Hello,

We sell beginners' flying gadgets under our own brand and have them made under contract. We need a small camera quadcopter drone with propeller guards, for people who have never flown one. Plan on 60,000 a year at an ex-factory cost of about 15 US dollars, without handset and charger.

It goes in the carton ready to fly, so everything must fit within 335 × 335 mm and 135 mm of height, and weigh less than 170 g. It runs on one 3.7 V lithium cell that fits our USB charger's keyed two-pole plug (BT2.0 type, 2.0 mm pitch). The cell is charged outside the craft and must be changed by hand, without tools. We want 3.6 minutes of hovering on a charge, drawing no more than 20 W. It is flown from our existing 2.4 GHz handset at up to 40 m, and should hold its height when the sticks are let go.

The camera is our stock Wi-Fi module: a 15 × 22 mm board with an 8 mm lens tube. The user sets the view before take-off, anywhere from level to straight down. People will poke it, so it must take a 15 N push on the lens without breaking or opening the battery compartment.

Expect living rooms, damp lawns, 0 to 40 °C, hard landings and slow brushes against walls. Motors wear out, so our repair desk must be able to change one with a screwdriver and no soldering iron.

The factory is a plastics moulder with an electronics line. Its moulds can have two side slides at most. Final assembly is by hand, with screwdrivers and small presses; there is no ultrasonic welding.

Please send us a proposal.

Kind regards

# The design

**What 20 W has to lift**

I plan for 145 g, so each of four rotors lifts about 36 g in hover; I size them for 37 g. Hovering for 0.06 h on four fifths of a cell fixes the ratio of current to capacity. The other load cases are a 15 N push on the lens, landings, which I take at 100 times gravity, and a slow drift into a wall.

**Large rotors, turned through gears**

The cost aim decides the motor: a brushed coreless one, 8.5 × 20 mm, driven by one transistor. A brushless motor needs a three-phase controller, four times over.

This motor gives 0.77 mN m an ampere. Directly driven, it suits a propeller of about 55 mm. A 132 mm rotor needs 1.2 W of ideal power for 37 g, and 4.6 mN m at 4,600 rpm, or 2.2 W, in practice. Ideal power rises as the diameter falls, so at the same efficiency 55 mm takes 5.3 W. Four take 21 W, over the limit before any motor loss. The 132 mm rotor driven directly would draw 4.6 / 0.77 = 6 A a motor.

So I gear the large rotor. Ten teeth drive 56 at module 0.4, a ratio of 5.6. At 90 % efficiency the motor then gives 4.6 / (5.6 × 0.9) = 0.91 mN m, or 1.2 A plus its idling current. The steady rating at the rotor is 5 mN m and the peak 8.

Rotors stand 138 mm apart, which leaves 6 mm between neighbouring discs. Two turn each way, so there are two mirrored propellers, in polypropylene, which bends in a crash.

**One piece sets the gear centres**

The gears need 13.2 mm between centres. If the shells held motor and shaft, the seam and the screws would come into that distance. Instead, each pod has an acetal carrier with both the motor's seat and the rotor's tube. Acetal takes up little water, so damp loosens its press fits little; their creep is to be tested.

The rotor shaft is 2 mm steel, headed with a hexagon that drives the propeller, and runs in two bought bronze bushes. Lift passes from the gear's hub into the lower bush. The pinion is nylon and the gear acetal, since unlike plastics wear each other less.

**Guards where a wall can touch**

Full rings would fit in 335 mm with the rotors a little further apart, but their rims would be 360 / 94 = 3.8 times as long, on a craft with little lift to spare. Each guard therefore spans 94 degrees. A flat wall meets the outer quarter of some rotor first, so a little over 90 degrees is enough. The rim's inside stays more than 10 mm outside the blade tips in plan. Three spokes carry it from a hub on the pod, held by two pegs and one screw.

The width is 138 + 2 × 81.7 = 301 mm.

**Shells for plain moulds and screwdrivers**

The body is two ABS shells of 0.95 mm, parted at one seam. With no welding, eight 1.7 mm screws close the middle and arms, and eight of 1.4 mm clamp the carriers between the shells. All go in from below. Neither shell needs a slide.

Two polypropylene skids hold the belly 57 mm above the floor. A skid's mould has one slide, as has the camera front's; the bracket's and the side barrel's have two each. The other moulded pieces have none. Clear polycarbonate lenses cover a lamp under each arm.

**A door that also carries the camera**

At 4.7 A, 0.06 h on four fifths of a cell needs 4.7 × 0.06 / 0.8 = 0.35 Ah. I take the 380 mAh pouch, which at 25 C gives 9.5 A against a peak of 8 A. A larger cell costs money and weight.

The camera belongs in the middle of the belly, where the cell also has to come out. Fixed to the shell, it would block the opening, so it hangs on the battery door. A door held only by snaps would have to resist landings by friction. Mine slides 2.2 mm forward and then swings down. Shut, two square lugs lie on sills. A 15 N push acts 19.3 mm below the hinge pins, and the lugs are 46.5 mm ahead of them, so the pair carries 15 × 19.3 / 46.5 = 6 N. A landing at 100 times gravity gives more, about 16 N. Spring ridges only stop the door from sliding, and a thumb passes them with about 11 N.

**Aiming the view**

A motor for the tilt would cost money and weight for something that is set before take-off. The head turns on two 3 mm trunnions of the bracket, braked by two squeezed O-rings with about 18 mN m. The ends of its slot stop it at level and at 90 degrees. The lens's edge swings 20.4 mm from an axis 41.4 mm above the floor, so it clears the floor by 21 mm at every angle.

**Board, current and wires**

The flight board lies above the bay on four screws. It has an inertial sensor, and a barometer for holding height, under foam that keeps off rotor wash and light. The radio has a quarter-wave wire aerial inside the plastic body. Each motor is held to 2.2 A, and a blocked one is cut off after 0.2 s.

Motor and lamp wires run through a guide in each arm to keyed plugs. The camera's lead has a bow of 45 mm, of which the open door takes 42 mm.

**Building and repairing it**

Lenses, lamps and door go into the lower shell, then the tray that roofs the bay, the board, the four drives, the caps and the upper shell. Each gear is raised into mesh from below before its shaft is pressed down into it, so no tooth is forced. Covers, guards, propellers and skids follow, then the cell and the camera.

To change a motor, the repairer unplugs the camera and slides it off, takes off the propellers and sixteen shell screws, lifts the upper shell and the cap, unplugs the motor and draws it up out of its carrier. The spare motor comes with its pinion and plug fitted.

**Check against the brief**

- Size: met, 301 × 301 × 120 mm.
- Mass: met, 145 g planned; by estimate the pieces may come to 152 g, also under 170 g, which would take about 4 % more power in hover.
- Hover power: 4.7 A × 3.7 V = 17.4 W; to be tested.
- Hover time: 0.8 × 0.38 Ah / 4.7 A gives 3.9 minutes; to be tested. The margin is small, 3.7 minutes at 152 g, and a cell gives less near 0 °C, so it must be tested there too. The cell also ends a flight hot. As it may go straight from the craft to the charger, its protection board has a temperature sensor that refuses charge, though never discharge, above 45 °C. The cell's heat after a flight at 40 °C must still be measured before release, and may call for a larger, heavier cell.
- Charger plug, and cell change by hand: met, with the craft lifted or turned over, since the camera would touch the floor as the door swings.
- Range of 40 m and height hold: to be tested. I still need your handset's radio protocol, which the board's radio must match.
- View from level to straight down: met.
- Your camera module: met in plan, with the 15 × 22 mm board between ribs 15.1 mm apart in a head over 23 mm high inside, and the 8 mm tube in an 8.2 mm ring; its depth must be checked on a sample.
- 15 N on the lens: the lugs carry it, as 3 N on each, 1.4 mm out, bends its 2.6 × 1.6 mm section with 3 × 1.4 × 6 / (2.6 × 1.6²) = 4 MPa, and ABS yields at about 40; the bracket is to be tested.
- Damp, 0 to 40 °C, hard landings and slow brushes against walls: to be tested. Warm and damp, the pinion's press fit is estimated to slip at 3 mN m, against a peak of 1.7.
- Propeller guards for people who have never flown: missed; a finger or a face can pass over the rims to the blades. What has to be worked out follows below.
- Motor change without soldering: met.
- Two slides a mould, no welding: met.
- Cost: not costed; parts, moulding and assembly must be priced against 15 US dollars before release. Brushed motors, the small cell, hand tilt and mostly slide-free moulds serve it.

Two weak spots stay open. Lift is about 55 g a rotor on a full cell but 45 g at 3.7 V, only about 1.2 times the weight, so it climbs slowly late in a flight. Whether it still steers and holds height then must be tested; if not, it needs a stronger motor or a larger cell. The guards are light: they are meant to fend off a brush at under 1 m/s, but by estimate buckle at 3 N at the rim's end, where a wall square to the craft meets them, so this must be worked out and tested. Their rims also lie below the blades, so a shelf edge at blade height can pass over them. So can a finger or a face, and that can't stay: before release the rims must rise to the height of the blades. The spokes' strength and stiffness must then be worked out anew, since a rim pushed in by about 11 mm would meet the blades instead of passing below them. Level with the blade tips, 36 mm above the seam, the rim would also stand 25.7 mm over the spokes' roots instead of 6.7 mm, so the same push would bend the roots 3.8 times as hard. The added mass costs some lift and flight time: 3.6 minutes allow 0.8 × 0.38 / 0.06 = 5.07 A, 8 % over 4.7 A, which is reached at about 155 g. The four guards may thus add only 3 g to the estimated 152 g. A finger from above, or a finger or face between two guards, can still reach the blades, so before release their blow must be shown not to injure skin. The leaflet and the carton must warn the user to keep hands and eyes away. The model doesn't have the higher guards yet: its rims still lie below the blades, on the old spokes.

design.py (build123d, millimetres) builds the pieces and their assembly, and ends with product, the parts list, where each made piece names the folder of its shop programs. Its other words: bodies: what moves as one, the first standing still; joins: how the copies of a body hold; joints: a tree, each at 0 in the pose drawn; after: joints that move first; holds_by: the pair that keeps a setting, or hand, or load; lifted: off the floor for this move; stops: copies that meet at the end of a range; couples: gears, screws, belts and cables; cables: drawn only; order: each copy with the way it comes from, and how far; show: about six seconds of the product at work; comes_out: pulls right out; limbs: a latch, tab or flap that bends as part of its piece; yearly: how many are made in a year; spec: the ratings, loads, sizes and flows of such a product; turn: leaves its place by turning; drives: what moves each axis; balances: it walks, flies, swims or balances. Part 1 of 3:

FILE: design.py
"""Camera quadcopter: four geared rotors, guards, skids and a tilting camera under the battery door."""
import math
from functools import cache

from build123d import *


SUB = Mode.SUBTRACT
CORNERS = [(-1, -1), (1, -1), (1, 1), (-1, 1)]  # front left, front right, rear right, rear left
ARM_ANGLES = [225, 315, 45, 135]

# ---- Layout. Heights count from the seam between the shells; a pod's x runs outward from its rotor.
SEAM = 80  # above the floor
SPAN = 138  # between neighbouring rotors
ARM = SPAN / math.sqrt(2)
BLADE_ANGLES = [135, 47, 133, 47]
SHELL_WALL = 0.95
WALL = 1.1  # of door, guard and camera, and under screw heads
THIN = 1  # wall of the small covers
DRAFT = 1
BORE_DRAFT = 0.6
SHUT_OFF = 4  # where a mould's cavity and core slide shut on each other
ROOT_R, WELL_ROOT_R = 0.5, 0.4  # inside corners of lower shell and door

# ---- Skin, from the waist to a rotor. RIM: along the arm, half width, and where that rib meets the ridge.
RIM = [(22.1, 22.1, 0), (26.7, 18.6, 6), (32, 15.7, 18), (38, 13.6, 29), (44.5, 12.1, 39), (51, 10.8, 48), (58, 9.7, 56.5),
       (65, 8.7, 64.5), (72, 8.1, 72), (78.5, 9.3, 79.5), (85, 12.3, 86.5), (91.3, 14.7, 92.3), (ARM, 15.5, ARM)]
# Each rib: height, how long it stays upright, how late it flattens, and its fall from the ridge.
BACK = ((25.7, 0.62, 0.3, 4.4), (24.9, 0.62, 0.3, 3.8), (23.3, 0.6, 0.3, 2.8), (21.8, 0.58, 0.3, 2.2), (20.3, 0.56, 0.3, 1.9),
        (18.7, 0.56, 0.3, 1.6), (16.9, 0.56, 0.3, 1.2), (15, 0.58, 0.3, 0.6), (13.3, 0.6, 0.3, 0.1), (12.3, 0.64, 0.25, 0),
        (12.6, 0.7, 0.18, 0), (13.7, 0.76, 0.12, 0), (14.2, 0.78, 0.1, 0))
BELLY = ((24, 0.8, 0.12, 0), (24, 0.79, 0.13, 0), (23.4, 0.75, 0.18, 0), (21.2, 0.68, 0.25, 0), (17.6, 0.62, 0.3, 0),
         (13.8, 0.6, 0.3, 0), (10.6, 0.6, 0.3, 0), (8.2, 0.62, 0.25, 0), (6.2, 0.66, 0.2, 0), (4.4, 0.74, 0.1, 0),
         (3.5, 0.82, 0.06, 0), (3.3, 0.85, 0.05, 0), (3.3, 0.85, 0.05, 0))
CROWN_TOP, CROWN_FALL, CROWN_R = 23.4, 2, 40
SCOOP_FROM, SCOOP_TO, SCOOP_W, SCOOP_FLOOR, SCOOP_RIB = 67.5, 76, 6, 12.4, 3.5
BELLY_FLAT = -22.7
POD_FLOOR, POD_FROM = -2.4, 75.6
POD_DECK = POD_FLOOR + SHELL_WALL
POD_STEP_R = 0.3  # clear of the gear cover
NOTCH_FROM, NOTCH_TO, NOTCH_SIDE, NOTCH_ROOF = 57.5, 69, 5.6, -6.4
LIP_IN, LIP_T, LIP_H = SHELL_WALL + 0.15, 0.9, 1.2
LIP_FROM, LIP_TAB = 54, 4  # the lip runs round the outer arms; each waist has a tab of it
RIB_T = 0.9
BACK_RIBS = [(42, 14), (57, 11)]  # along the arm, lower edge
GUIDE_AT, GUIDE_TOP, GUIDE_SLOT, GUIDE_FLOOR = 37, -2, 4, -6  # wire guide

# ---- Screws: diameter, pilot, clearance hole, well for the head, boss
BIG, BIG_PILOT, BIG_CLEAR, BIG_WELL, BIG_BOSS = 1.7, 1.3, 1.9, 3.6, 3.8
SMALL, SMALL_PILOT, SMALL_CLEAR, SMALL_WELL, SMALL_BOSS = 1.4, 1.1, 1.6, 3, 3.2
LONG, SHORT = 6, 5
WASHER_HEAD = 4.4
SHELL_SCREWS = [(27.6, 13, 20.8), (72.6, 2, 11)]  # along the arm, where the bosses meet, end of the pilot
POD_SCREW_Y, POD_PILOT_END = 7.6, 11  # the driver reaches them through cover and gear

# ---- Drive
MODULE, PINION_TEETH, GEAR_TEETH, SHIFT, BACKLASH = 0.4, 10, 56, 0.3, 0.12
RATIO = GEAR_TEETH / PINION_TEETH
MOTOR_X = -MODULE * (PINION_TEETH + GEAR_TEETH) / 2
CORELESS_MOTOR_D, CORELESS_MOTOR_L, CORELESS_MOTOR_SHAFT, CORELESS_MOTOR_E, CORELESS_MOTOR_NOSE = 8.5, 20, 1.0, 5, 3.0
MOTOR_FACE = -0.4
BUSH_PRESS, MOTOR_PRESS = 0.08, 0.1  # interference in the carrier; warm and damp, the motor keeps 0.04 and slips at over 25 mN m
PINION_FLOOR, PINION_WAY, TOOTH_LEAD = 0.9, 5.8, 0.4
PINION_SEAT = MOTOR_FACE - CORELESS_MOTOR_E  # the shaft's end bottoms in the blind bore
PINION_TOP, PINION_BOTTOM = -1.3, PINION_SEAT - PINION_FLOOR
PINION_BORE = CORELESS_MOTOR_SHAFT - 0.06  # warm, damp and moulded 0.03 large it slips at 3 mN m, against a peak of 1.7
GEAR_TOP, GEAR_BOTTOM, GEAR_RIM, GEAR_WEB = -4, -5.9, 18.8, 0.9
GEAR_HUB_D, GEAR_HUB_BOTTOM, GEAR_HOLE, GEAR_HOLE_R, GEAR_HOLES = 4.2, -7, 4.2, 7.1, 6
BUSH_BORE, BUSH_D, BUSH_L, BUSH_PROUD, END_FLOAT = 2, 4, 3, 0.2, 0.15
TUBE_D, TUBE_BORE, TUBE_BOTTOM, TUBE_TOP, SPIGOT_D = 6, 2.8, -3.1, 17.4, 6.2
SLEEVE_D, SLEEVE_TOP, SLEEVE_SLIT, SLIT_FROM = 10.6, 10, 3, 2.4
EAR_D, DOWEL_D, DOWEL_AT = 4.6, 1.5, (-6.5, 3.5)
SPACER_D, SPACER_TOP = 4.6, 20
JOURNAL_D, KNURL_D, HEX_AF, HEX_TOP = 1.97, 1.5, 4, 25.5
PROP_SCREW, PROP_SCREW_L, PROP_TAP = 1.6, 4, 3.6

# ---- Propeller. Rows: radius, leading edge (y, z), trailing edge (y, z), camber, thickness.
HUB_D, HUB_BOTTOM, HUB_TOP, HUB_WEB, HUB_WELL, HUB_WAIST = 6.5, 21.8, 38.5, 1.2, 3.6, (34.6, 37.4)
BLADE = [(1.9, 1.9, 37.2, -1.9, 34.8, 0.1, 2.2), (5, 4.4, 37.9, -5, 33.4, 0.4, 1.9), (8.5, 6.9, 39, -9, 32, 0.8, 1.6),
         (12.5, 7.6, 39.4, -11.9, 31.3, 1.1, 1.4), (19, 7.5, 39.5, -11.3, 31.5, 1.2, 1.3), (29, 7.1, 39.4, -9.8, 32, 1.1, 1.2),
         (41, 6.5, 39.1, -8.1, 32.7, 0.9, 1.1), (52, 5.9, 38.5, -6.6, 33.4, 0.8, 1), (60, 5.6, 37.9, -5.5, 33.9, 0.6, 1),
         (64.3, 5.2, 37.4, -4.7, 34.4, 0.4, 0.9), (66, 3.8, 36.9, -2.6, 35, 0.2, 0.9)]
BLADE_EDGE = 0.8

# ---- Motor cap
CAP_D, CAP_LEAN, CAP_SHOULDER, CAP_TOP, CAP_TOP_D = 13.4, 2.7, 22, 23.5, 9
CAP_FOOT, CAP_FLANGE, CAP_PLAY = 6.3, 0.8, 0.15
FAIRING_W, FAIRING_ROUND = 9.8, 1.6
FAIRING_TOP = TUBE_TOP + 1.2 * THIN
VENT_W, VENT_FROM, VENT_BOTTOM = 2.4, 4, 18.7

# ---- Gear cover
COVER_D, COVER_BOTTOM, LOBE_X, LOBE_D = 26.2, -8.5, -17.4, 8.4
COVER_SCREW_X, COVER_BOSS_END = -18.6, -6.1
COVER_SCREW_Z = COVER_BOSS_END - THIN
TIP_X, TIP_POST, TIP_EAR, TIP_STEP, TIP_PEG = 13.7, 2.8, 3.7, -5.5, 1.4
OVAL_L, OVAL_W, OVAL_R, OVALS = 5.6, 2.8, 7, 6

# ---- Guard. Rim rows: angle, radius, width, height above and below the spokes' ends.
GUARD_RIM = [(0, 78.3, 3, 1, 1), (16, 78.5, 2.6, 1.2, 1), (32, 79.4, 1.8, 2.4, 1), (47, 81.1, 1.3, 4.3, 0.4)]
GUARD_SEAT_R, GUARD_SEAT, GUARD_HUB_R, GUARD_HUB_TOP, GUARD_HUB_ANGLE = 8.8, 7, 15.3, 13.4, 49
GUARD_SCREW_X, GUARD_PEG, GUARD_PEG_R, GUARD_PEG_ANGLE, GUARD_BOSS_END = 11.9, 2, 11.8, 30, 1.6
SPOKE_ROOT, SPOKE_END, SPOKE_FROM, SPOKE_TO = 10.3, 17, 15, 77
SPOKES = [(-39, -32, 1.9), (0, 0, 2.6), (39, 32, 1.9)]  # angle at the hub and at the rim, width
SPOKE_HIGH, SPOKE_LOW = 3.6, 1.8

# ---- Skid. Rows from a mount to the middle of the runner: x, y, z, half width, half thickness.
MOUNT, MOUNT_Z, MOUNT_D = 36.3, -20.5, 10
MOUNT_ROOT_AT, MOUNT_ROOT_Z, MOUNT_ROOT_L, MOUNT_ROOT_W = 46.5, -7, 24.8, 14
SKID = [(MOUNT, MOUNT, MOUNT_Z, 4.8, 4.6), (38.6, 38, -25, 3.8, 3.4), (40.4, 40.2, -31, 3, 2.5), (41.8, 42.4, -38, 2.6, 2),
        (43, 44.4, -48, 2.4, 1.9), (43.7, 45.4, -59, 2.4, 1.9), (44, 44.6, -68, 2.4, 1.9), (44, 41.3, -74.7, 2.4, 1.9),
        (44, 35, -77.7, 2.4, 1.9), (44, 26, -78.1, 2.4, 1.9), (44, 14, -78.1, 2.4, 1.9), (44, 0, -78.1, 2.4, 1.9)]
SKID_SCREW_X, SKID_PAD, SKID_POCKET, SKID_SPIGOT_X, SKID_SPIGOT, SKID_BOSS_TOP = 35.2, 1.4, 4.8, 39, 1.6, -14.5
SKID_FLAT, SKID_DIMPLE, LEG_DIMPLE_ROW, RUNNER_DIMPLES = 0.5, 1, 8, (-16, 0, 16)  # the flat on its inner side

# ---- Lamp
LENS_AT, LENS_L, LENS_W, LENS_FLANGE, LAMP_D, LAMP_SEAT = 64.4, 7.8, 6.8, 0.8, 3, -0.5
LENS_EYE, LENS_EYE_H = 3.6, 0.3

# ---- Battery bay, door and tray. The door slides forward off its sills, and then swings down.
BAY_W, BAY_L, BAY_TOP, DOOR_GAP = 25, 52.4, -9.6, 0.2
BAY_WALL = 0.9  # at its top
DOOR_SIDE, DOOR_FRONT, DOOR_REAR, DOOR_FLANGE_TOP = BAY_W / 2 - DOOR_GAP, DOOR_GAP - BAY_L / 2, 25.6, -17.8
DOOR_FLOOR = BELLY_FLAT + WALL
DOOR_ARCH, DOOR_ARCH_FALL = -18.3, 2.2  # its ends lie under this arch, and so pass under the bay's front wall
HINGE_Y, HINGE_Z, HINGE_D, HINGE_END = 24.2, -19.3, 2.6, 14.2
DOOR_SLIDE, DOOR_OPEN = 2.2, 110
LUG_Y, LUG_L, LUG_H, LUG_REACH, SILL = -23.6, 2.6, 1.6, 1.4, -18.7  # square lugs: a landing at 100 g puts 16 N on the pair, 5 MPa
CATCH_Y, CATCH_W, CATCH_T, CATCH_TOP = -16, 6, 1.3, -11  # spring arms
RIDGE_H, RIDGE_REACH, RIDGE_TIP, RIDGE_ANGLE = 2, 0.9, 0.4, 50  # the detent on each arm; a thumb pushes past both with about 11 N
FLANGE_FROM = CATCH_Y + CATCH_W / 2 + 1.2
CELL_L, CELL_W, CELL_T, CELL_Y, CELL_Z = 42, 20, 8, -0.9, -19.8  # 802040 pouch with its protection board
CELL_PLAY, RAIL_BOTTOM, CELL_OUT = 0.4, -14, 24
PAIR_AT, PAIR_W, PAIR_H, PAIR_HALF, PAIR_MOUTH = (7.4, -24.1, -1), 5.4, 3.8, 7, 4  # the cell's plug and its socket stand upright over the bay's front end
TRAY_T, TRAY_PAD = 1, 1.2
PAD, PAD_T = (8, 12), 3  # 2.2 of room: cells from 7.5 to 8.5 thick squeeze it by 10 to 43 %
LEAD_HOLE, LEAD_PITCH, LEAD_DRILL, LEAD_D = (-8, -15.2), 2.4, 1.2, 1.4
LEAD_GRIP_Y, LEAD_GRIP_L, LEAD_GRIP_Z, PINCH = -20.7, 2, -2.2, 0.25  # a lead is pressed into a slot so much narrower than itself
HOOK_W, HOOK_Y, HOOK_LIP, BLOCK_Y, BLOCK_L = 7, 15.8, 1.2, -9, 6.5
THUMB_W = 12  # the hook's back is the bar by which a thumb slides the door, clear of the camera
RECESS_X, RECESS_EDGE, RECESS_FROM, RECESS_TO, RECESS_FLOOR = -20, -16.8, -5, 15.8, -19.6  # it runs out at the body's side

# ---- Flight board
BOARD_T, BOARD_WIDE, BOARD_TAB, BOARD_FRONT, BOARD_REAR = 0.8, (56, 30.6), 28, -19, 25.5
BOARD_Z = BAY_TOP + TRAY_T + TRAY_PAD
BOARD_TOP = BOARD_Z + BOARD_T
BOARD_SCREW = (15.8, 12.5)
ARM_SOCKET, LAMP_SOCKET = (25, 10.4), (25.4, 3)
AERIAL_AT, AERIAL_DRILL, PIN_DRILL = (10, 23), 0.6, 0.9
BARO_AT, FOAM, FOAM_T, FOAM_WINDOW = (18.5, 0), 7, 2, 3.2
SWITCH_Y, CAMERA_SOCKET_Y = 10.7, 0.6
SWITCH_L, SWITCH_W, SWITCH_H, SWITCH_LEVER, SWITCH_TRAVEL, SWITCH_PITCH = 8.5, 3.7, 3.5, 5, 2, 2.5
LEVER_L, LEVER_W = 2, 1.5
KNOB_L, KNOB_W, KNOB_TIP, KNOB_FLANGE = 3.4, 3.2, BELLY_FLAT - 1.8, (4.6, 7.8)
KNOB_SEAT = RECESS_FLOOR + SHELL_WALL + 0.2  # under its flange
PH_PITCH, PH_W, PH_H, PH_OFFSET, PH_PLUG_L = 2, 4.5, 6, 0.55, 7.8  # JST PH, three poles; its pins stand off the middle
EH_PITCH, EH_L, EH_W, EH_H, EH_OFFSET, EH_MATED, EH_DRILL = 2.5, 7.5, 3.8, 6, 0.3, 8.1, 1  # JST EH, two poles
SH_PITCH, SH_L, SH_W, SH_H, SH_MATED = 1, 4, 2.9, 4.25, 6.3  # JST SH, two poles
CAMERA_GRIP = 13  # the camera's plug stands 3.7 out of the belly, for the fingers

# ---- Camera, about its tilt axis
TILT_Y, TILT_Z, TILT_RANGE = -14, -38.6, 90
HEAD, HEAD_FRONT, HEAD_CORNER = 26, 11, 3
HEAD_BACK = 11.6
SNOUT_D, SNOUT_END, RING_D, RING_T, OPTIC_D = 20.8, 17.5, 17.2, 1.4, 8
BARREL_D, BARREL_STEP, BARREL_END_D, BARREL_L = 22, 4.7, 20.6, 9.4
BARREL_HOOK_R, BARREL_HOOK_W, BARREL_CATCH = 8.7, 4, WALL + 0.15
TONGUE_W, TONGUE_R, TRUNNION_D, TRUNNION_END = 8, 2.7, 3, 11.5
RING_X, RING_CORD, RING_SEAT, JOURNAL_FROM = 10.4, 1, 4.6, 9.1  # friction rings, squeezed by a fifth
HEAD_SCREWS = [(9.4, 6), (-9.4, -6)]
MODULE_W, MODULE_H, MODULE_T, MODULE_Z = 15, 22, 0.8, HEAD_FRONT - WALL
MODULE_PLAY, MODULE_RIB_Y, MODULE_POST = 0.05, 9.6, (6.2, 9.2)  # four ribs keep its horizon within 0.3 degrees
CAMERA_LEAD_D, CAMERA_LEAD_Z, CAMERA_LEAD_Y, LEAD_NOTCH = 1.4, -26.1, 7, (2.4, 9.5)
BRACKET_W, BRACKET_T, BRACKET_SLIDE = 12.6, 1.2, 1.4
BRACKET_UNDER = BELLY_FLAT - 0.15 - BRACKET_T
# The lower edge of the bracket's ribs, which clears the head at every tilt; 20 N on the lens gives 32 MPa in them
BRACKET_RIB = [(TILT_Y - TONGUE_R, -25.35), (TILT_Y + 1.8, -25.35), (-8, -26.7), (-3, -26.7), (CAMERA_LEAD_Y - 2, -25.4), (CAMERA_LEAD_Y + 2, -25.4)]
CLICK_Y, CLICK_W, CLICK_H = 9, 4, 0.75  # lets go at about 7 N


# ---------------------------------------------------------------- Forms that many pieces use
def lean(height, angle=DRAFT):
    return abs(height) * math.tan(math.radians(angle))


def polar(radius, angle, z=0):
    return Vector(radius * math.cos(math.radians(angle)), radius * math.sin(math.radians(angle)), z)


def post(d, tip, root, draft=BORE_DRAFT, at=(0, 0)):
    """An upright post or core pin, d across at its tip and wider toward its root."""
    plane = Plane((*at, tip), x_dir=(0.94, 0.34, 0), z_dir=(0, 0, root - tip))
    if not draft:
        return Solid.make_cylinder(d / 2, abs(root - tip), plane)
    return Solid.make_cone(d / 2, d / 2 + lean(root - tip, draft), abs(root - tip), plane)


def slab(x0, x1, y0, y1, tip, root, draft=0):
    """An upright rib or pocket with these sides at its tip, wider toward its root."""
    more, way = 2 * lean(root - tip, draft), math.copysign(1, tip - root)
    plane = Plane(((x0 + x1) / 2, (y0 + y1) / 2, root), x_dir=(1, 0, 0), z_dir=(0, 0, way))
    face, reach = Face.make_rect(abs(x1 - x0) + more, abs(y1 - y0) + more, plane), Vector(0, 0, tip - root)
    return Solid.extrude_taper(face, reach, draft) if draft else Solid.extrude(face, reach)


def prism(corners, tip, root, draft=BORE_DRAFT):
    """An upright pocket with this outline at its tip, wider toward its root."""
    with BuildPart() as pocket:
        with BuildSketch(Plane.XY.offset(tip)):
            Polygon(*corners, align=None)
        extrude(amount=abs(root - tip), dir=(0, 0, math.copysign(1, root - tip)), taper=-draft)
    return pocket.part


def both(*points):
    """Each point and its mirror images in x and y."""
    return Locations(*[(x * i, y * j) for x, y in points for i, j in CORNERS])


def arms(at=0):
    return PolarLocations(at, 4, 45)


def edges_at(body, *points):
    """The edge that passes nearest to each point."""
    found = body.edges()
    return [min(found.sort_by(lambda e: (e @ 0.5 - Vector(p)).length)[:12], key=lambda e: e.distance_to(p)) for p in points]


def smooth(rows, steps, before=None, after=None):
    """Rows at finer steps, on a fair curve through the given ones. before, after: the mirror of a row beyond an end."""
    def ends(p):
        straight = lambda a, b: [2 * u - v for u, v in zip(a, b)]
        return [before(p[1]) if before else straight(p[0], p[1]), *p, after(p[-2]) if after else straight(p[-1], p[-2])]

    poles = rows
    for _ in range(50):
        wide = ends(poles)
        poles = [[b + r - (a + 4 * b + c) / 6 for r, a, b, c in zip(row, *wide[k:k + 3])] for k, row in enumerate(rows)]
    wide, fine = ends(poles), []
    for i in range((len(rows) - 1) * steps + 1):
        k = min(i // steps, len(rows) - 2)
        t = i / steps - k
        weights = ((1 - t) ** 3, 3 * t ** 3 - 6 * t * t + 4, -3 * t ** 3 + 3 * t * t + 3 * t + 1, t ** 3)
        fine.append([sum(w * v for w, v in zip(weights, column)) / 6 for column in zip(*wide[k:k + 4])])
    return fine


# ---------------------------------------------------------------- The skin of the body
def stations(form):
    rows = [(*place, *rib) for place, rib in zip(RIM, form)]
    return smooth(rows, 3, lambda r: (r[1], r[0], *r[2:]), lambda r: (2 * ARM - r[0], r[1], 2 * ARM - r[2], *r[3:]))


def rim(inset):
    """Points on one side of an arm at the seam, so far inside the skin."""
    points = [Vector(*row[:2]) for row in stations(BACK)]
    ways = [Vector(1, -1), *(b - a for a, b in zip(points, points[2:])), Vector(1, 0)]
    return [p + Vector(w.Y, -w.X).normalized() * inset for p, w in zip(points, ways)]


def plan(inset, z):
    """The body's outline, so far inside the skin."""
    points = [p + Vector(0, 0, z) for p in rim(inset)]
    side = Edge.make_spline(points, [Vector(1, -1).normalized(), Vector(1, 0)], scale=False)
    nose = Edge.make_three_point_arc(points[-1], (ARM + points[-1].Y, 0, z), (ARM, -points[-1].Y, z))
    return Wire([e.rotate(Axis.Z, a) for a in ARM_ANGLES for e in (side, nose, side.mirror(Plane.XZ))])


@cache
def skin(form, side, wall=0):
    """The solid above (side 1) or below (-1) the seam, so far inside the skin."""
    ribs, up = [], Vector(0, 0, side)
    for edge, (_, _, ridge, high, upright, full, fall) in zip(rim(wall), stations(form)):
        across, high = Vector(ridge, 0) - edge, high - wall
        shoulder = edge + (across.normalized() * lean(1, 2) + up) * upright * high
        ribs.append(Edge.make_bezier(edge, shoulder, edge + across * full + up * (high - fall), edge + across + up * high))
    flank = Shell.make_loft([Wire([rib]) for rib in ribs]).face()
    nose = Face.revolve(ribs[-1], 180, Axis((ARM, 0, 0), (0, 0, -1)))
    dome = Shell([f.rotate(Axis.Z, a) for a in ARM_ANGLES for f in (flank, nose, flank.mirror(Plane.XZ))])
    seam = Wire([e for e in dome.edges() if abs((e @ 0.5).Z) < 1e-4])
    return Solid(Shell([*dome.faces(), Face(seam)]))


# ---------------------------------------------------------------- Upper shell
def over_crown(wall):
    top = CROWN_TOP - wall
    with BuildPart() as room:
        with BuildSketch(Plane.XZ):
            with BuildLine():
                TangentArc((0, top), (CROWN_R, top - CROWN_FALL), tangent=(1, 0))
                Polyline((CROWN_R, top - CROWN_FALL), (CROWN_R, top + 8), (0, top + 8), (0, top))
            make_face()
        revolve(axis=Axis.Z)
    return room.part


def guard_seat(wall):
    """The quarter of a pod's shoulder that gives way to the guard's hub."""
    apex, high = Vector(-(wall + 0.3) / math.sin(math.radians(GUARD_HUB_ANGLE)), 0), 10
    with BuildPart() as seat:
        with BuildSketch(Plane.XY.offset(GUARD_SEAT + high)):
            Polygon(apex, apex + polar(30, -GUARD_HUB_ANGLE), apex + polar(30, GUARD_HUB_ANGLE), align=None)
            Circle(GUARD_SEAT_R - wall - lean(high), mode=SUB)
        extrude(amount=-high - wall, taper=DRAFT)
    return seat.part


def scoop(wall):
    """The arrow-shaped hollow on the neck of an arm."""
    with BuildPart() as hollow:
        with BuildSketch(Plane.XY.offset(SCOOP_FLOOR + 4)):
            Polygon((SCOOP_FROM - wall, -SCOOP_W / 2 - wall), (SCOOP_TO, -0.6 - wall), (SCOOP_TO, 0.6 + wall), (SCOOP_FROM - wall, SCOOP_W / 2 + wall), align=None)
        extrude(amount=-4 - wall, taper=3)
        if not wall:  # the arrow's shaft
            add(slab(SCOOP_FROM - 1, SCOOP_FROM + SCOOP_RIB, -RIB_T / 2, RIB_T / 2, SCOOP_FLOOR + 0.7, SCOOP_FLOOR - 1, 3), mode=SUB)
    return hollow.part


def cap_outline(grow, foot, top, draft=CAP_LEAN):
    """Tower and fairing of the motor cap as plain drafted bodies, so much larger all round."""
    less = lean(foot - CAP_FOOT, CAP_LEAN) - grow
    with BuildPart() as form:
        with BuildSketch(Plane.XY.offset(foot)):
            with Locations((MOTOR_X / 2, 0)):
                SlotCenterToCenter(-MOTOR_X, FAIRING_W - 2 * less)
        extrude(amount=top - foot, taper=draft)
        add(post(CAP_D - 2 * less - 2 * lean(top - foot, draft), top, foot, draft, (MOTOR_X, 0)))
    return form.part


def cap_opening():
    return cap_outline(CAP_PLAY, CAP_FOOT, 15)


@cache
def upper_outside():
    with BuildPart() as form:
        add(skin(BACK, 1))
        add(over_crown(0), mode=SUB)
        with arms():
            add(scoop(0), mode=SUB)
        with arms(ARM):
            add(guard_seat(0), mode=SUB)
    return form.part


@cache
def upper_room():
    """The hollow of the upper shell, with its bosses, collars and ribs left standing."""
    collar = CAP_FOOT + THIN + CAP_PLAY
    with BuildPart() as room:
        add(skin(BACK, 1, SHELL_WALL))
        add(over_crown(SHELL_WALL), mode=SUB)
        with arms():
            add([scoop(SHELL_WALL), *(post(BIG_BOSS, z, 26, DRAFT, (u, 0)) for u, z, _ in SHELL_SCREWS),
                 *(slab(u - RIB_T / 2, u + RIB_T / 2, -15, 15, z, 24, BORE_DRAFT) for u, z in BACK_RIBS)], mode=SUB)
        with arms(ARM):
            add(guard_seat(SHELL_WALL), mode=SUB)
            add([cap_outline(CAP_PLAY + THIN, collar, 16, -DRAFT), slab(GUARD_SCREW_X - BIG_BOSS / 2, 17, -BIG_BOSS / 2, BIG_BOSS / 2, GUARD_BOSS_END, GUARD_SEAT, DRAFT)], mode=SUB)
            add([post(SMALL_BOSS, 0, 16, DRAFT, (0, y)) for y in (POD_SCREW_Y, -POD_SCREW_Y)], mode=SUB)
            add([cap_opening(), *(post(SMALL_PILOT - 0.15, POD_PILOT_END, 0, at=(0, y)) for y in (POD_SCREW_Y, -POD_SCREW_Y))])
        with arms():
            add([post(BIG_PILOT - 0.12, end, z - 1, at=(u, 0)) for u, z, end in SHELL_SCREWS])
    return room.part


def upper_holes():
    """The pilot and the two peg holes of each guard."""
    holes = [post(BIG_PILOT, GUARD_BOSS_END - 0.5, GUARD_SEAT + 1, 0, (GUARD_SCREW_X, 0))]
    holes += [post(GUARD_PEG + 0.1, GUARD_SEAT - SHELL_WALL - 0.5, GUARD_SEAT + 1, 0, tuple(polar(GUARD_PEG_R, a))[:2]) for a in (GUARD_PEG_ANGLE, -GUARD_PEG_ANGLE)]
    return [Rot(0, 0, a) * Pos(ARM, 0) * hole for a in ARM_ANGLES for hole in holes]


def make_upper_shell():
    with BuildPart() as shell:
        add(upper_outside())
        add(upper_room(), mode=SUB)
        add(upper_holes(), mode=SUB)
    return shell.part


# ---------------------------------------------------------------- Lower shell
def skid_mount(wall):
    rise = lambda z: Plane.XY.offset(z + wall)
    with BuildPart() as cone:
        with BuildSketch(rise(MOUNT_Z)):
            with Locations((MOUNT * math.sqrt(2), 0)):
                Circle(MOUNT_D / 2 - wall * 0.9)
        with BuildSketch(rise(MOUNT_ROOT_Z)):
            with Locations((MOUNT_ROOT_AT, 0)):
                Ellipse(MOUNT_ROOT_L / 2 - wall * 0.8, MOUNT_ROOT_W / 2 - wall * 0.9)
        loft()
        if wall:
            fillet(cone.edges().group_by(Axis.Z)[0], ROOT_R)
    return cone.part


@cache
def belly(wall):
    """The lower skin with its flat for the door, so far inside."""
    with BuildPart() as form:
        add(skin(BELLY, -1, wall))
        add(slab(-40, 40, -40, 40, BELLY_FLAT + wall, -30), mode=SUB)
    return form.part


def under_arch(lift, front, rear):
    """All that lies under the arch of the door's ends, so far above it."""
    half, top = BAY_W / 2 + lift, DOOR_ARCH + lift
    with BuildPart() as arch:
        with BuildSketch(Plane.XZ.offset(-rear)):
            with BuildLine():
                ThreePointArc((-half, top - DOOR_ARCH_FALL), (0, top), (half, top - DOOR_ARCH_FALL))
                Polyline((half, top - DOOR_ARCH_FALL), (half + 0.2, -26), (-half - 0.2, -26), (-half, top - DOOR_ARCH_FALL))
            make_face()
        extrude(amount=rear - front)
    return arch.part


def hollow(wall, radius, x0, x1, y0, y1, floor, mouth, draft):
    """A hollow with round corners in the lower skin; with a wall, the block that it makes inside."""
    with BuildPart() as form:
        add(slab(x0 - wall, x1 + wall, y0 - wall, y1 + wall, floor + wall, mouth, draft))
        if not wall:
            fillet(form.edges() - form.edges().group_by(Axis.Z)[0], radius)
    return form.part


def pod_flat(wall):
    return hollow(wall, POD_STEP_R, POD_FROM, ARM + 20, -20, 20, POD_FLOOR, -26, DRAFT)


def lens_notches(wall):
    return [hollow(wall, ROOT_R, NOTCH_FROM, NOTCH_TO, *sorted((s * NOTCH_SIDE, s * 15)), NOTCH_ROOF, -14, 2) for s in (1, -1)]


def switch_recess(wall):
    return hollow(wall, ROOT_R, -34, RECESS_EDGE, RECESS_FROM, RECESS_TO, RECESS_FLOOR, -25, 2)


def door_way(wall):
    """The way for the door's slide. It ends in the open bay, on a leaning face."""
    return under_arch(DOOR_GAP + wall, -33, DOOR_FRONT + 2) & slab(-BAY_W, BAY_W, -BAY_L, DOOR_FRONT + 0.5, DOOR_ARCH + 2, -27, SHUT_OFF)


def lens_window(grow, bottom, top):
    with BuildPart() as window:
        with BuildSketch(Plane.XY.offset(bottom)):
            with Locations((LENS_AT, 0)):
                RectangleRounded(LENS_L + 2 * grow, LENS_W + 2 * grow, 1 + grow)
        extrude(amount=top - bottom)
    return window.part


@cache
def lower_outside():
    with BuildPart() as form:
        add(belly(0))
        with arms():
            add(skid_mount(0))
        fillet(form.edges(Select.NEW), ROOT_R)
        add([switch_recess(0), door_way(0)], mode=SUB)
        with arms():
            add([pod_flat(0), *lens_notches(0)], mode=SUB)
        with arms(ARM):
            add([post(SMALL_BOSS, COVER_BOSS_END, POD_FLOOR + 0.5, at=(COVER_SCREW_X, 0)), post(TIP_POST, TIP_STEP, -0.2, at=(TIP_X, 0))])
            add(post(TIP_PEG, COVER_BOTTOM + 0.3, TIP_STEP, 0, (TIP_X, 0)))
    return form.part


def ridge_half(reach):
    """Half the width of a detent's ridge, so far out from the door's side."""
    return RIDGE_TIP / 2 + (RIDGE_REACH - reach) / math.tan(math.radians(RIDGE_ANGLE))


def bay_room():
    """The bay, with a notch for each lug and two grooves for each detent: one where the door is locked, and a wider one down which it swings."""
    x, deep, notch, free = BAY_W / 2, DOOR_SIDE + RIDGE_REACH + 0.1, DOOR_SIDE + LUG_REACH + DOOR_GAP, CATCH_Y - DOOR_SLIDE
    mouth, floor, notch_end = ridge_half(DOOR_GAP) - 0.13, ridge_half(RIDGE_REACH + 0.1) + 0.05, LUG_Y + LUG_L - DOOR_SLIDE + DOOR_GAP
    side = [(notch, -BAY_L / 2), (notch, notch_end), (x, notch_end), (x, free - 1.6), (deep, free - 1.6), (deep, free + floor + 0.2), (x, free + mouth + 0.25),
            (x, CATCH_Y - mouth), (deep, CATCH_Y - floor), (deep, CATCH_Y + floor), (x, CATCH_Y + mouth), (x, BAY_L / 2)]
    return prism(side + [(-u, v) for u, v in side[::-1]], BELLY_FLAT - 0.5, BAY_TOP + 1)


def pin_slots():
    """The door's pins slide in these, from end to end."""
    rear, front, floor, top = HINGE_Y + HINGE_D / 2 + 0.03, HINGE_Y - DOOR_SLIDE - HINGE_D / 2 - 0.03, HINGE_Z - HINGE_D / 2 - 0.1, BAY_TOP + 1
    more = lean(top - floor, BORE_DRAFT)
    with BuildPart() as slots:
        with BuildSketch(Plane.YZ):
            Polygon((front + 0.6, floor), (rear - 0.6, floor), (rear, floor + 0.6), (rear + more, top), (front - more, top), (front, floor + 0.6), align=None)
        extrude(amount=HINGE_END + 1, both=True)
        add(slab(-HINGE_END - 0.1, HINGE_END + 0.1, front - 1, rear + 1, floor - 0.1, top, BORE_DRAFT), mode=Mode.INTERSECT)
    return slots.part


def plug_way(grow, tip, root):
    """The way for the camera's plug, which takes a JST PHR-3 too, so much larger all round."""
    wide, long = PH_W / 2 + 0.3 + grow, PH_PLUG_L / 2 + 0.2 + grow
    return slab(RECESS_X - wide, RECESS_X + wide, CAMERA_SOCKET_Y - long, CAMERA_SOCKET_Y + long, tip, root, BORE_DRAFT)


def bay_block():
    """The outside of the bay's walls, which step out round the door's lugs, detents and pins."""
    x, front, rear = BAY_W / 2 + BAY_WALL, -BAY_L / 2 - BAY_WALL - 0.2, BAY_L / 2 + BAY_WALL
    lugs, detents, pins = x + LUG_REACH + 0.2, x + RIDGE_REACH + 0.1, HINGE_END + BAY_WALL + 0.2
    lugs_to, pins_from = LUG_Y + LUG_L + 1.2, HINGE_Y - DOOR_SLIDE - HINGE_D / 2 - 0.4
    side = [(lugs, front), (lugs, lugs_to), (detents, lugs_to + 1.2), (detents, -BOARD_SCREW[1] - 0.9), (x, -BOARD_SCREW[1] + 0.6), (x, pins_from - 1.7), (pins, pins_from), (pins, rear)]
    return prism(side + [(-u, v) for u, v in side[::-1]], BAY_TOP, -25)


def lower_lip():
    """The lip and its tabs, down to the skin; in the pods they stand on the floor with a round root."""
    with BuildPart() as within:
        add(Solid.make_loft([plan(LIP_IN + LIP_T + 0.4, -25), plan(LIP_IN + LIP_T, LIP_H + 1)], ruled=True))
        with arms():
            add(pod_flat(SHELL_WALL), mode=SUB)
        fillet(within.edges(Select.NEW).group_by(Axis.Z)[-1], ROOT_R)
    with BuildPart() as lip:
        add([Solid.extrude(Face(plan(LIP_IN, 0)), (0, 0, LIP_H)), slab(-99, 99, -99, 99, -24, 0)])
        add(within.part, mode=SUB)
        tabs = [slab(-LIP_TAB / 2, LIP_TAB / 2, -LIP_FROM, LIP_FROM, LIP_H + 2, -27, DRAFT).rotate(Axis.Z, a) for a in (0, 90)]
        add(post(2 * LIP_FROM + 4, -26, LIP_H + 1, DRAFT) - tabs, mode=SUB)
    return lip.part


@cache
def lower_room():
    """The hollow of the lower shell and the space over it, with lip, bay, wells and bosses left standing."""
    bay_x = BAY_W / 2
    inner_well, outer_well = (post(BIG_WELL + 2 * THIN, z, -25, at=(u, 0)) for u, z, _ in SHELL_SCREWS)
    with BuildPart() as room:
        add([belly(SHELL_WALL), slab(-100, 100, -100, 100, 0, 20)])
        with arms():
            add(skid_mount(SHELL_WALL))
        # What stands on the skin with a round root: notches, bay, screw wells, switch recess, wire guides, the steps to the pods
        with arms():
            add(lens_notches(SHELL_WALL), mode=SUB)
        fillet(room.edges(Select.NEW), ROOT_R)
        add(bay_block(), mode=SUB)
        fillet(room.edges(Select.NEW), ROOT_R)
        with arms():
            add(inner_well, mode=SUB)
        fillet(room.edges(Select.NEW), WELL_ROOT_R)
        add(switch_recess(SHELL_WALL), mode=SUB)
        fillet(room.edges(Select.NEW).filter_by(lambda e: e.center().Y < SWITCH_Y and e.center().Z < RECESS_FLOOR + SHELL_WALL - 0.05), ROOT_R)
        with arms():
            add(slab(GUIDE_AT - RIB_T / 2, GUIDE_AT + RIB_T / 2, -16, 16, GUIDE_TOP, -24, BORE_DRAFT)
                - slab(GUIDE_AT - 2, GUIDE_AT + 2, -GUIDE_SLOT / 2, GUIDE_SLOT / 2, GUIDE_FLOOR, 0, 3), mode=SUB)
        fillet(room.edges(Select.NEW).filter_by(lambda e: e.length > 2 * GUIDE_SLOT), ROOT_R)
        with arms():
            add(pod_flat(SHELL_WALL) + outer_well, mode=SUB)
        fillet(room.edges(Select.NEW).filter_by(lambda e: e.center().Z < POD_DECK - 0.05), ROOT_R)
        add([lower_lip(), door_way(SHELL_WALL)], mode=SUB)
        # The board's bosses, and the bay's inside
        with both(BOARD_SCREW):
            add(post(SMALL_BOSS, BAY_TOP, -25), mode=SUB)
        add([slab(-BOARD_SCREW[0], BOARD_SCREW[0], y - RIB_T / 2, y + RIB_T / 2, BAY_TOP, -25, BORE_DRAFT) for y in (BOARD_SCREW[1], -BOARD_SCREW[1])], mode=SUB)
        add([bay_room(), pin_slots(), slab(-bay_x - LUG_REACH + 0.05, bay_x + LUG_REACH - 0.05, LUG_Y - 1, LUG_Y + LUG_L + DOOR_GAP, SILL, BAY_TOP + 1, BORE_DRAFT)])
        add(plug_way(BAY_WALL, BOARD_Z - PH_H - 0.6, RECESS_FLOOR), mode=SUB)  # guides the plug to its socket
        with both(BOARD_SCREW):
            add(post(SMALL_PILOT, BAY_TOP - LONG, BAY_TOP + 1, 0))
        with both((SKID_SCREW_X, MOUNT)):
            add(post(BIG_BOSS, SKID_BOSS_TOP, MOUNT_Z), mode=SUB)
    return room.part


def lens_windows():
    return [lens_window(0, -10, -3.9).rotate(Axis.Z, a) for a in ARM_ANGLES]


def lower_holes():
    arm = [post(BIG_WELL, z - WALL, -25, at=(u, 0)) + post(BIG_CLEAR, z + 0.5, z - WALL, 0, (u, 0)) for u, z, _ in SHELL_SCREWS]
    through = [(SPIGOT_D + 0.2, (0, 0)), (PINION_WAY, (MOTOR_X, 0)), (DOWEL_D + 0.2, DOWEL_AT), (SMALL_CLEAR, (0, POD_SCREW_Y)), (SMALL_CLEAR, (0, -POD_SCREW_Y))]
    pod = [post(d, POD_DECK + 0.5, POD_FLOOR - 0.5, 0, at) for d, at in through]
    pod.append(post(SMALL_PILOT, POD_DECK + 0.5, COVER_BOSS_END - 0.5, 0, (COVER_SCREW_X, 0)))
    holes = [h.rotate(Axis.Z, a) for a in ARM_ANGLES for h in (*arm, *(Pos(ARM, 0) * h for h in pod))]
    for i, j in CORNERS:
        holes.append(post(BIG_PILOT, SKID_BOSS_TOP + 0.5, MOUNT_Z - 0.5, 0, (i * SKID_SCREW_X, j * MOUNT)))
        holes.append(post(SKID_SPIGOT + 0.2, MOUNT_Z + SHELL_WALL + 0.4, MOUNT_Z - 0.5, 0, (i * SKID_SPIGOT_X, j * MOUNT)))
    wide, long = KNOB_W / 2 + 0.2, (KNOB_L + SWITCH_TRAVEL) / 2 + 0.2
    holes.append(slab(RECESS_X - wide, RECESS_X + wide, SWITCH_Y - long, SWITCH_Y + long, RECESS_FLOOR + SHELL_WALL + 0.5, RECESS_FLOOR - 0.5))
    holes.append(plug_way(0, BOARD_Z - PH_H, RECESS_FLOOR - 0.5))
    return holes


def make_lower_shell():
    with BuildPart() as shell:
        add(lower_outside())
        add(slab(-95, 95, -95, 95, 0, 15))  # stock for the lip and the wells, which stand above the seam
        add(lower_room(), mode=SUB)
        add([*lower_holes(), *lens_windows()], mode=SUB)
    return shell.part


def arm_skin(wall):
    """The lower skin with one arm along x."""
    return skin(BELLY, -1, wall).rotate(Axis.Z, -45)


def make_lamp_lens():
    with BuildPart() as lens:
        add(arm_skin(0) & lens_window(-0.1, -12, -2))
        add(arm_skin(SHELL_WALL + 0.04) & lens_window(LENS_FLANGE, -12, -2))  # flange
        add(arm_skin(-LENS_EYE_H) & post(LENS_EYE, -12, -2, 0, (LENS_AT, 0)))
        add(arm_skin(SHELL_WALL + 1), mode=SUB)
        add(post(LAMP_D + 2.2, LAMP_SEAT, -7, at=(LENS_AT, 0)))  # lamp socket
        add(post(LAMP_D + 0.1, -5.6, LAMP_SEAT, 0, (LENS_AT, 0)), mode=SUB)
    return lens.part


# ---------------------------------------------------------------- Battery door and tray
def door_wedges():
    """Across the door, for its catches and its lugs: their edges lean like the steel that rises under them."""
    wedges = []
    for y, long, z in ((CATCH_Y - CATCH_W / 2, CATCH_W, DOOR_FLOOR), (LUG_Y, LUG_L, SILL)):
        less = lean(CATCH_TOP + 1 - z, SHUT_OFF)
        wedges.append(slab(-BAY_W - 5, BAY_W + 5, y + less, y + long - less, CATCH_TOP + 1, BELLY_FLAT - 2, SHUT_OFF))
    return wedges


def make_battery_door():
    side, under = DOOR_SIDE, BRACKET_UNDER - 0.05
    inner, root = side - 1.2, BELLY_FLAT + 1
    catch_wedge, lug_wedge = door_wedges()
    with BuildPart() as ribs:
        for s in (1, -1):
            add(slab(s * inner, s * (side - 0.15), FLANGE_FROM, DOOR_REAR - 0.12, DOOR_FLANGE_TOP, -24, BORE_DRAFT))
            add(slab(s * (inner - 0.6), s * (side - 0.3), HINGE_Y - 3, DOOR_REAR - 0.3, DOOR_FLANGE_TOP + 0.2, -24, BORE_DRAFT))  # knuckle
            add(slab(s * 5.4, s * 6.6, CELL_Y - CELL_L / 2 + 4, CELL_Y + CELL_L / 2 - 1, CELL_Z, -24, DRAFT))  # the cell lies on these
        add(belly(WALL / 2), mode=Mode.INTERSECT)
    with BuildPart() as catch:
        with BuildSketch(Plane.XZ.offset(-CATCH_Y)):
            Polygon((side - 0.16 - CATCH_T, root), (side - 0.16, root), (side - 0.04, CATCH_TOP), (side - CATCH_T, CATCH_TOP), align=None)
        extrude(amount=CATCH_W, both=True)
        add(catch_wedge, mode=Mode.INTERSECT)
        with BuildSketch(Plane.XY.offset(CATCH_TOP)):
            with Locations((side, CATCH_Y)):
                Polygon(*((reach, s * ridge_half(reach)) for reach, s in ((-0.2, -1), (RIDGE_REACH, -1), (RIDGE_REACH, 1), (-0.2, 1))), align=None)
        extrude(amount=-RIDGE_H)
    with BuildPart() as lug:
        foot, rear = SILL + 0.03, LUG_Y + LUG_L
        with BuildSketch(Plane.XZ.offset(-LUG_Y - LUG_L / 2)):
            Polygon((inner - 0.3, root), (side - 0.16, root), (side - 0.1, foot + LUG_H), (inner - 0.2, foot + LUG_H), align=None)
        extrude(amount=LUG_L, both=True)
        with BuildSketch(Plane.YZ.offset(inner)):  # its lead-in draws the door shut against the cell's pad
            Polygon((LUG_Y, foot), (rear - 0.6, foot), (rear, foot + 0.4), (rear, foot + LUG_H), (LUG_Y, foot + LUG_H), align=None)
        extrude(amount=side + LUG_REACH - inner)
        add(lug_wedge, mode=Mode.INTERSECT)
    with BuildPart() as door:
        add(belly(0) & slab(-side, side, DOOR_FRONT, DOOR_REAR, -25, -12) & under_arch(0, -BAY_L, BAY_L))
        add(belly(WALL), mode=SUB)
        add([slab(s * (side - 0.16), s * (side + 1), -BAY_L, 0, -25, -18) & wedge for s in (1, -1) for wedge in (catch_wedge, lug_wedge)], mode=SUB)
        add([ribs.part, catch.part, catch.part.mirror(Plane.YZ), lug.part, lug.part.mirror(Plane.YZ)])
        # Round roots of flanges, knuckles, catches and lugs
        for spots in ([(inner, 0, DOOR_FLOOR), (inner, HINGE_Y - 3.1, DOOR_FLOOR)], [(inner - 0.6, HINGE_Y - 1, DOOR_FLOOR + 0.5)],
                      [(side - CATCH_T, CATCH_Y, DOOR_FLOOR)], [(inner - 0.3, LUG_Y + LUG_L + 0.1, DOOR_FLOOR), (inner - 0.3, LUG_Y + LUG_L / 2, DOOR_FLOOR)]):
            fillet(edges_at(door, *((s * x, y, z) for x, y, z in spots for s in (1, -1))), ROOT_R)
        with Locations(*[(s * (HINGE_END + inner + 0.3) / 2, HINGE_Y, HINGE_Z) for s in (1, -1)]):
            Cylinder(HINGE_D / 2, HINGE_END - inner - 0.3, rotation=(0, 90, 0))
        # Hook and D-shaped block for the camera bracket, each with a window over its lip
        add(slab(-THUMB_W / 2, THUMB_W / 2, HOOK_Y, HOOK_Y + 1.6, under - 1, BELLY_FLAT + 0.6))
        with BuildSketch(Plane.XY.offset(under - 1)):
            with Locations((0, BLOCK_Y + BLOCK_L - HOOK_W / 2)):
                Circle(HOOK_W / 2)
                Rectangle(HOOK_W, BLOCK_L - HOOK_W / 2, align=(Align.CENTER, Align.MAX))
            with Locations((0, BLOCK_Y)):
                Rectangle(HOOK_W, 2, align=(Align.CENTER, Align.MAX), mode=SUB)
        extrude(amount=BELLY_FLAT + 0.5 - under + 1)
        for y in (HOOK_Y, BLOCK_Y):
            add(slab(-HOOK_W / 2, HOOK_W / 2, y - HOOK_LIP, y, under - 1, under))
            add(slab(-HOOK_W / 2 - 0.2, HOOK_W / 2 + 0.2, y - HOOK_LIP - 0.2, y, BELLY_FLAT - 0.05, CELL_Z), mode=SUB)
        add(post(HOOK_W - 3, under, CELL_Z, 2, (0, BLOCK_Y + BLOCK_L / 2)), mode=SUB)
        add(slab(-CLICK_W / 2 - 0.2, CLICK_W / 2 + 0.2, CLICK_Y - 0.05, CLICK_Y + 2, BELLY_FLAT - 0.5, CELL_Z), mode=SUB)  # the bracket clicks in here
    return door.part


def make_board_tray():  # roof of the bay
    top, end = BAY_TOP + TRAY_T, CELL_L / 2 + CELL_PLAY
    front, rear = CELL_Y - end - RIB_T - 0.2, BAY_L / 2 + 1.1
    with BuildPart() as tray:
        with BuildSketch(Plane.XY.offset(BAY_TOP)):
            with Locations((0, front)):
                RectangleRounded(BAY_W + 2.2, rear - front, 1, align=(Align.CENTER, Align.MIN))
            with Locations((0, HINGE_Y - DOOR_SLIDE / 2)):
                RectangleRounded(2 * HINGE_END + 2, 4 + DOOR_SLIDE, 0.5)
            with Locations((0, BOARD_SCREW[1]), (0, -BOARD_SCREW[1])):
                SlotCenterToCenter(2 * BOARD_SCREW[0], SMALL_BOSS + 0.6)
            with Locations((PAIR_AT[0], PAIR_AT[1])):  # open to the front, so that the board's lead is laid in with its socket on
                RectangleRounded(PAIR_W + 3, 2 * (PAIR_H + 1), 1.5, mode=SUB)
            with Locations((0, CELL_Y + 3)), GridLocations(PAD[0] + 6, 0, 2, 1):  # vents beside the pad
                SlotOverall(CELL_L - 14, 5, rotation=90, mode=SUB)
            with Locations((0, CELL_Y)), GridLocations(0, PAD[1] + 14, 1, 2):
                RectangleRounded(PAD[0] - 2, 11, 2, mode=SUB)
        extrude(amount=TRAY_T)
        with both(BOARD_SCREW):
            add(post(SMALL_BOSS + 0.4, BOARD_Z, top, 0))
            add(post(SMALL_CLEAR, BAY_TOP, BOARD_Z, 0), mode=SUB)
        for s in (1, -1):
            # The stop for the shut door, fingers that keep its pins down, and rails round the cell
            add(slab(s * (BAY_W / 2 - 1.2), s * (BAY_W / 2 - 0.3), FLANGE_FROM + 0.2, FLANGE_FROM + 2.4, DOOR_FLANGE_TOP + 0.02, BAY_TOP, BORE_DRAFT))
            add(slab(s * (BAY_W / 2 + 0.2), s * (HINGE_END - 0.1), HINGE_Y - DOOR_SLIDE - 0.9, HINGE_Y + 0.9, HINGE_Z + HINGE_D / 2 + 0.1, BAY_TOP, BORE_DRAFT))
            add(slab(s * (CELL_W / 2 + CELL_PLAY), s * (CELL_W / 2 + CELL_PLAY + RIB_T), FLANGE_FROM + 3.8, 18, RAIL_BOTTOM, BAY_TOP, DRAFT))
            add(slab(-7, 2, CELL_Y + s * end, CELL_Y + s * (end + RIB_T), RAIL_BOTTOM, BAY_TOP, DRAFT))
        # The grip that takes the pull on the board's lead
        with Locations((LEAD_HOLE[0], LEAD_GRIP_Y)):
            add(slab(-LEAD_PITCH - 0.7, LEAD_PITCH + 0.7, -LEAD_GRIP_L / 2, LEAD_GRIP_L / 2, LEAD_GRIP_Z + LEAD_D, top, BORE_DRAFT))
            with GridLocations(LEAD_PITCH, 0, 2, 1):
                add(slab((PINCH - LEAD_D) / 2, (LEAD_D - PINCH) / 2, -LEAD_GRIP_L, LEAD_GRIP_L, LEAD_GRIP_Z - LEAD_D / 2, LEAD_GRIP_Z + 2), mode=SUB)
    return tray.part

def make_switch_knob():
    """Drawn about the switch's lever, at the body's heights."""
    flange, top = KNOB_SEAT, BOARD_Z - SWITCH_H - 0.3
    with BuildPart() as knob:
        add(slab(-KNOB_W / 2 + 0.1, KNOB_W / 2 - 0.1, -KNOB_L / 2 + 0.1, KNOB_L / 2 - 0.1, KNOB_TIP, flange, DRAFT))
        chamfer(knob.edges().group_by(Axis.Z)[0], 0.4)
        with BuildSketch(Plane.XY.offset(flange)):  # shuts the window
            RectangleRounded(*KNOB_FLANGE, 0.6)
        extrude(amount=THIN)
        add(slab(-LEVER_W / 2 - THIN, LEVER_W / 2 + THIN, -LEVER_L / 2 - THIN, LEVER_L / 2 + THIN, top, flange + THIN, DRAFT))
        seat = (0.03 - LEVER_W / 2, LEVER_W / 2 - 0.03, 0.03 - LEVER_L / 2, LEVER_L / 2 - 0.03)  # pressed onto the lever's end
        add([slab(*seat, BOARD_Z - SWITCH_H - SWITCH_LEVER, top), slab(*seat, top - 0.4, top, 30)], mode=SUB)
    return knob.part


# ---------------------------------------------------------------- Drive
def make_motor_carrier():
    ears = [(0, POD_SCREW_Y), (0, -POD_SCREW_Y)]
    seat = BUSH_L - BUSH_PROUD
    with BuildPart() as carrier:
        with BuildSketch(Plane.XY.offset(POD_DECK)):
            with Locations((MOTOR_X, 0)):
                Circle(SLEEVE_D / 2 + 0.3)
            SlotCenterToCenter(2 * POD_SCREW_Y, EAR_D, rotation=90)
            Circle(SPIGOT_D / 2 + 1.5)
            Polygon((0, POD_SCREW_Y), (MOTOR_X, SLEEVE_D / 2 - 1), (MOTOR_X, 1 - SLEEVE_D / 2), (0, -POD_SCREW_Y), align=None)
        extrude(amount=-POD_DECK)
        add([post(TUBE_D, TUBE_TOP, 0), post(SLEEVE_D, SLEEVE_TOP, 0, at=(MOTOR_X, 0))])
        add(slab(MOTOR_X + CORELESS_MOTOR_D / 2, -TUBE_BORE, -RIB_T / 2, RIB_T / 2, SLEEVE_TOP - 1, 0, BORE_DRAFT))
        add([post(SPIGOT_D, TUBE_BOTTOM, POD_DECK, 0), post(DOWEL_D, POD_FLOOR, POD_DECK, 0, DOWEL_AT)])
        # Motor seat, slit for the leads, and the way for the pinion
        grip = CORELESS_MOTOR_D - MOTOR_PRESS
        add(post(grip + 0.4, SLIT_FROM, SLEEVE_TOP, at=(MOTOR_X, 0)), mode=SUB)
        with Locations((MOTOR_X, 0)), PolarLocations(grip / 2, 4, 45):
            add(slab(-0.1, 0.6, -0.3, 0.3, SLEEVE_TOP, 1, BORE_DRAFT))  # ribs steady the can over its seat and leave gaps for air
        with Locations((MOTOR_X, 0)):
            add([post(grip, MOTOR_FACE, SLIT_FROM, 0), post(grip, SLIT_FROM, SLEEVE_TOP), post(grip, SLEEVE_TOP - 0.7, SLEEVE_TOP, 25)], mode=SUB)
        add(slab(MOTOR_X - SLEEVE_D, MOTOR_X, -SLEEVE_SLIT / 2, SLEEVE_SLIT / 2, SLIT_FROM + 0.1, SLEEVE_TOP + 1, DRAFT), mode=SUB)
        add(post(PINION_WAY, POD_DECK, MOTOR_FACE, 0, (MOTOR_X, 0)), mode=SUB)
        # Bush seats with their lead-ins, and the bore between them
        for end, way in ((TUBE_BOTTOM, 1), (TUBE_TOP, -1)):
            add(post(BUSH_D - BUSH_PRESS, end + way * seat, end, 0), mode=SUB)
            add(post(BUSH_D - BUSH_PRESS, end + way * 0.3, end, 30), mode=SUB)
        add(post(TUBE_BORE, TUBE_BOTTOM + seat, TUBE_TOP - seat), mode=SUB)
        add([post(SMALL_CLEAR, POD_DECK, 0, 0, at) for at in ears], mode=SUB)
    return carrier.part


def toothed(teeth, shift, backlash):
    """An involute wheel's outline at 20 degrees, with a tooth on x."""
    pitch, pressure = MODULE * teeth / 2, math.radians(20)
    base, root, tip = pitch * math.cos(pressure), pitch + MODULE * (shift - 1.25), pitch + MODULE * (shift + 1)
    involute = lambda a: math.tan(a) - a
    thick = MODULE * (math.pi / 2 + 2 * shift * math.tan(pressure)) - backlash
    half = lambda r: math.degrees(thick / (2 * pitch) + involute(pressure) - involute(math.acos(min(base / r, 1))))
    start, edges = max(base, root), []
    flank = [start, (start + tip) / 2, tip]
    for k in range(teeth):
        a, b = 360 * k / teeth, 360 * (k + 1) / teeth
        edges += [Edge.make_three_point_arc(*(polar(r, a + s * half(r)) for r in flank)) for s in (1, -1)]
        edges.append(Edge.make_line(polar(tip, a - half(tip)), polar(tip, a + half(tip))))
        edges.append(Edge.make_line(polar(root, a + half(start)), polar(root, b - half(start))))
        if start > root:
            edges += [Edge.make_line(polar(root, a + s * half(start)), polar(start, a + s * half(start))) for s in (1, -1)]
    face = Face(Wire(edges))
    return face if face.normal_at().Z > 0 else -face


def tooth_lead(teeth, shift, end, far):
    """The blank of a wheel whose teeth are chamfered at one end, where they slide into mesh."""
    tip = MODULE * (teeth / 2 + shift + 1)
    with BuildPart() as blank:
        with BuildSketch(Plane.XZ):
            Polygon((0, end), (tip - 1.5 * TOOTH_LEAD, end), (tip + 1.5 * TOOTH_LEAD, end + math.copysign(2 * TOOTH_LEAD, far - end)), (tip + 1.5 * TOOTH_LEAD, far), (0, far), align=None)
        revolve(axis=Axis.Z)
    return blank.part


def make_pinion():
    with BuildPart() as pinion:
        with BuildSketch(Plane.XY.offset(PINION_BOTTOM)):
            add(toothed(PINION_TEETH, SHIFT, 0))
        extrude(amount=PINION_TOP - PINION_BOTTOM)
        add(tooth_lead(PINION_TEETH, SHIFT, PINION_BOTTOM, PINION_TOP), mode=Mode.INTERSECT)
        add([post(PINION_BORE, PINION_SEAT, PINION_TOP, 0), post(PINION_BORE, PINION_TOP - 0.3, PINION_TOP, 30)], mode=SUB)
    return pinion.part


GEAR_HUB_TOP = TUBE_BOTTOM - BUSH_PROUD - END_FLOAT


def make_main_gear():
    web = (GEAR_TOP + GEAR_BOTTOM - GEAR_WEB) / 2
    with BuildPart() as gear:
        with BuildSketch(Plane.XY.offset(GEAR_BOTTOM)):
            add(toothed(GEAR_TEETH, -SHIFT, BACKLASH))
            Circle(GEAR_RIM / 2, mode=SUB)
        extrude(amount=GEAR_TOP - GEAR_BOTTOM)
        add(tooth_lead(GEAR_TEETH, -SHIFT, GEAR_TOP, GEAR_BOTTOM), mode=Mode.INTERSECT)
        with BuildSketch(Plane.XY.offset(web)):
            Circle(GEAR_RIM / 2)
            with PolarLocations(GEAR_HOLE_R, GEAR_HOLES, 90 - 180 / GEAR_TEETH):
                Circle(GEAR_HOLE / 2, mode=SUB)
        extrude(amount=GEAR_WEB)
        add(post(GEAR_HUB_D, GEAR_HUB_BOTTOM, GEAR_HUB_TOP - 0.3, 0))
        add(post(BUSH_D - 0.4, GEAR_HUB_TOP, GEAR_HUB_TOP - 0.3, 45))  # thrust face
        add(post(KNURL_D - 0.08, GEAR_HUB_BOTTOM, GEAR_HUB_TOP, 0), mode=SUB)
        add(post(KNURL_D - 0.08, GEAR_HUB_TOP - 0.15, GEAR_HUB_TOP, 25), mode=SUB)
    return gear.part


def shaft_profile(journal):
    """Radius and height along the shank, from the knurled end to the head. The gear stops on the journal's shoulder, as the tip meets the press's anvil."""
    return [(0, GEAR_HUB_BOTTOM), (KNURL_D / 2 - 0.2, GEAR_HUB_BOTTOM), (KNURL_D / 2, GEAR_HUB_BOTTOM + 0.3), (KNURL_D / 2, GEAR_HUB_TOP),
            (journal / 2, GEAR_HUB_TOP), (journal / 2, SPACER_TOP)]


def make_rotor_shaft():
    with BuildPart() as shaft:
        with BuildSketch(Plane.XZ):
            Polygon(*shaft_profile(JOURNAL_D), (0, SPACER_TOP), align=None)
        revolve(axis=Axis.Z)
        with BuildSketch(Plane.XY.offset(SPACER_TOP)):
            RegularPolygon(HEX_AF / 2, 6, major_radius=False)
        extrude(amount=HEX_TOP - SPACER_TOP)
        with Locations((0, 0, HEX_TOP)):
            Hole(PROP_SCREW / 2, PROP_TAP)  # M1.6
            Hole((PROP_SCREW - 0.35) / 2, PROP_TAP + 1)
    return shaft.part


def make_spacer():
    with BuildPart() as spacer:
        add(post(SPACER_D, TUBE_TOP + BUSH_PROUD + END_FLOAT, SPACER_TOP, 0))
        chamfer(spacer.edges().filter_by(GeomType.CIRCLE), 0.3)
        add(post(BUSH_BORE + 0.1, TUBE_TOP, SPACER_TOP, 0), mode=SUB)
    return spacer.part


def blade_rows():
    return smooth(BLADE, 3)


def blade_line(row, lift, bulge):
    """A curve from the trailing to the leading edge, lifted off the camber line at its ends and in its middle."""
    r, lead_y, lead_z, trail_y, trail_z, camber, _ = row
    middle = (r, (lead_y + trail_y) / 2, (lead_z + trail_z) / 2 + 2 * (camber + bulge) - lift)
    return Edge.make_bezier((r, trail_y, trail_z + lift), middle, (r, lead_y, lead_z + lift))
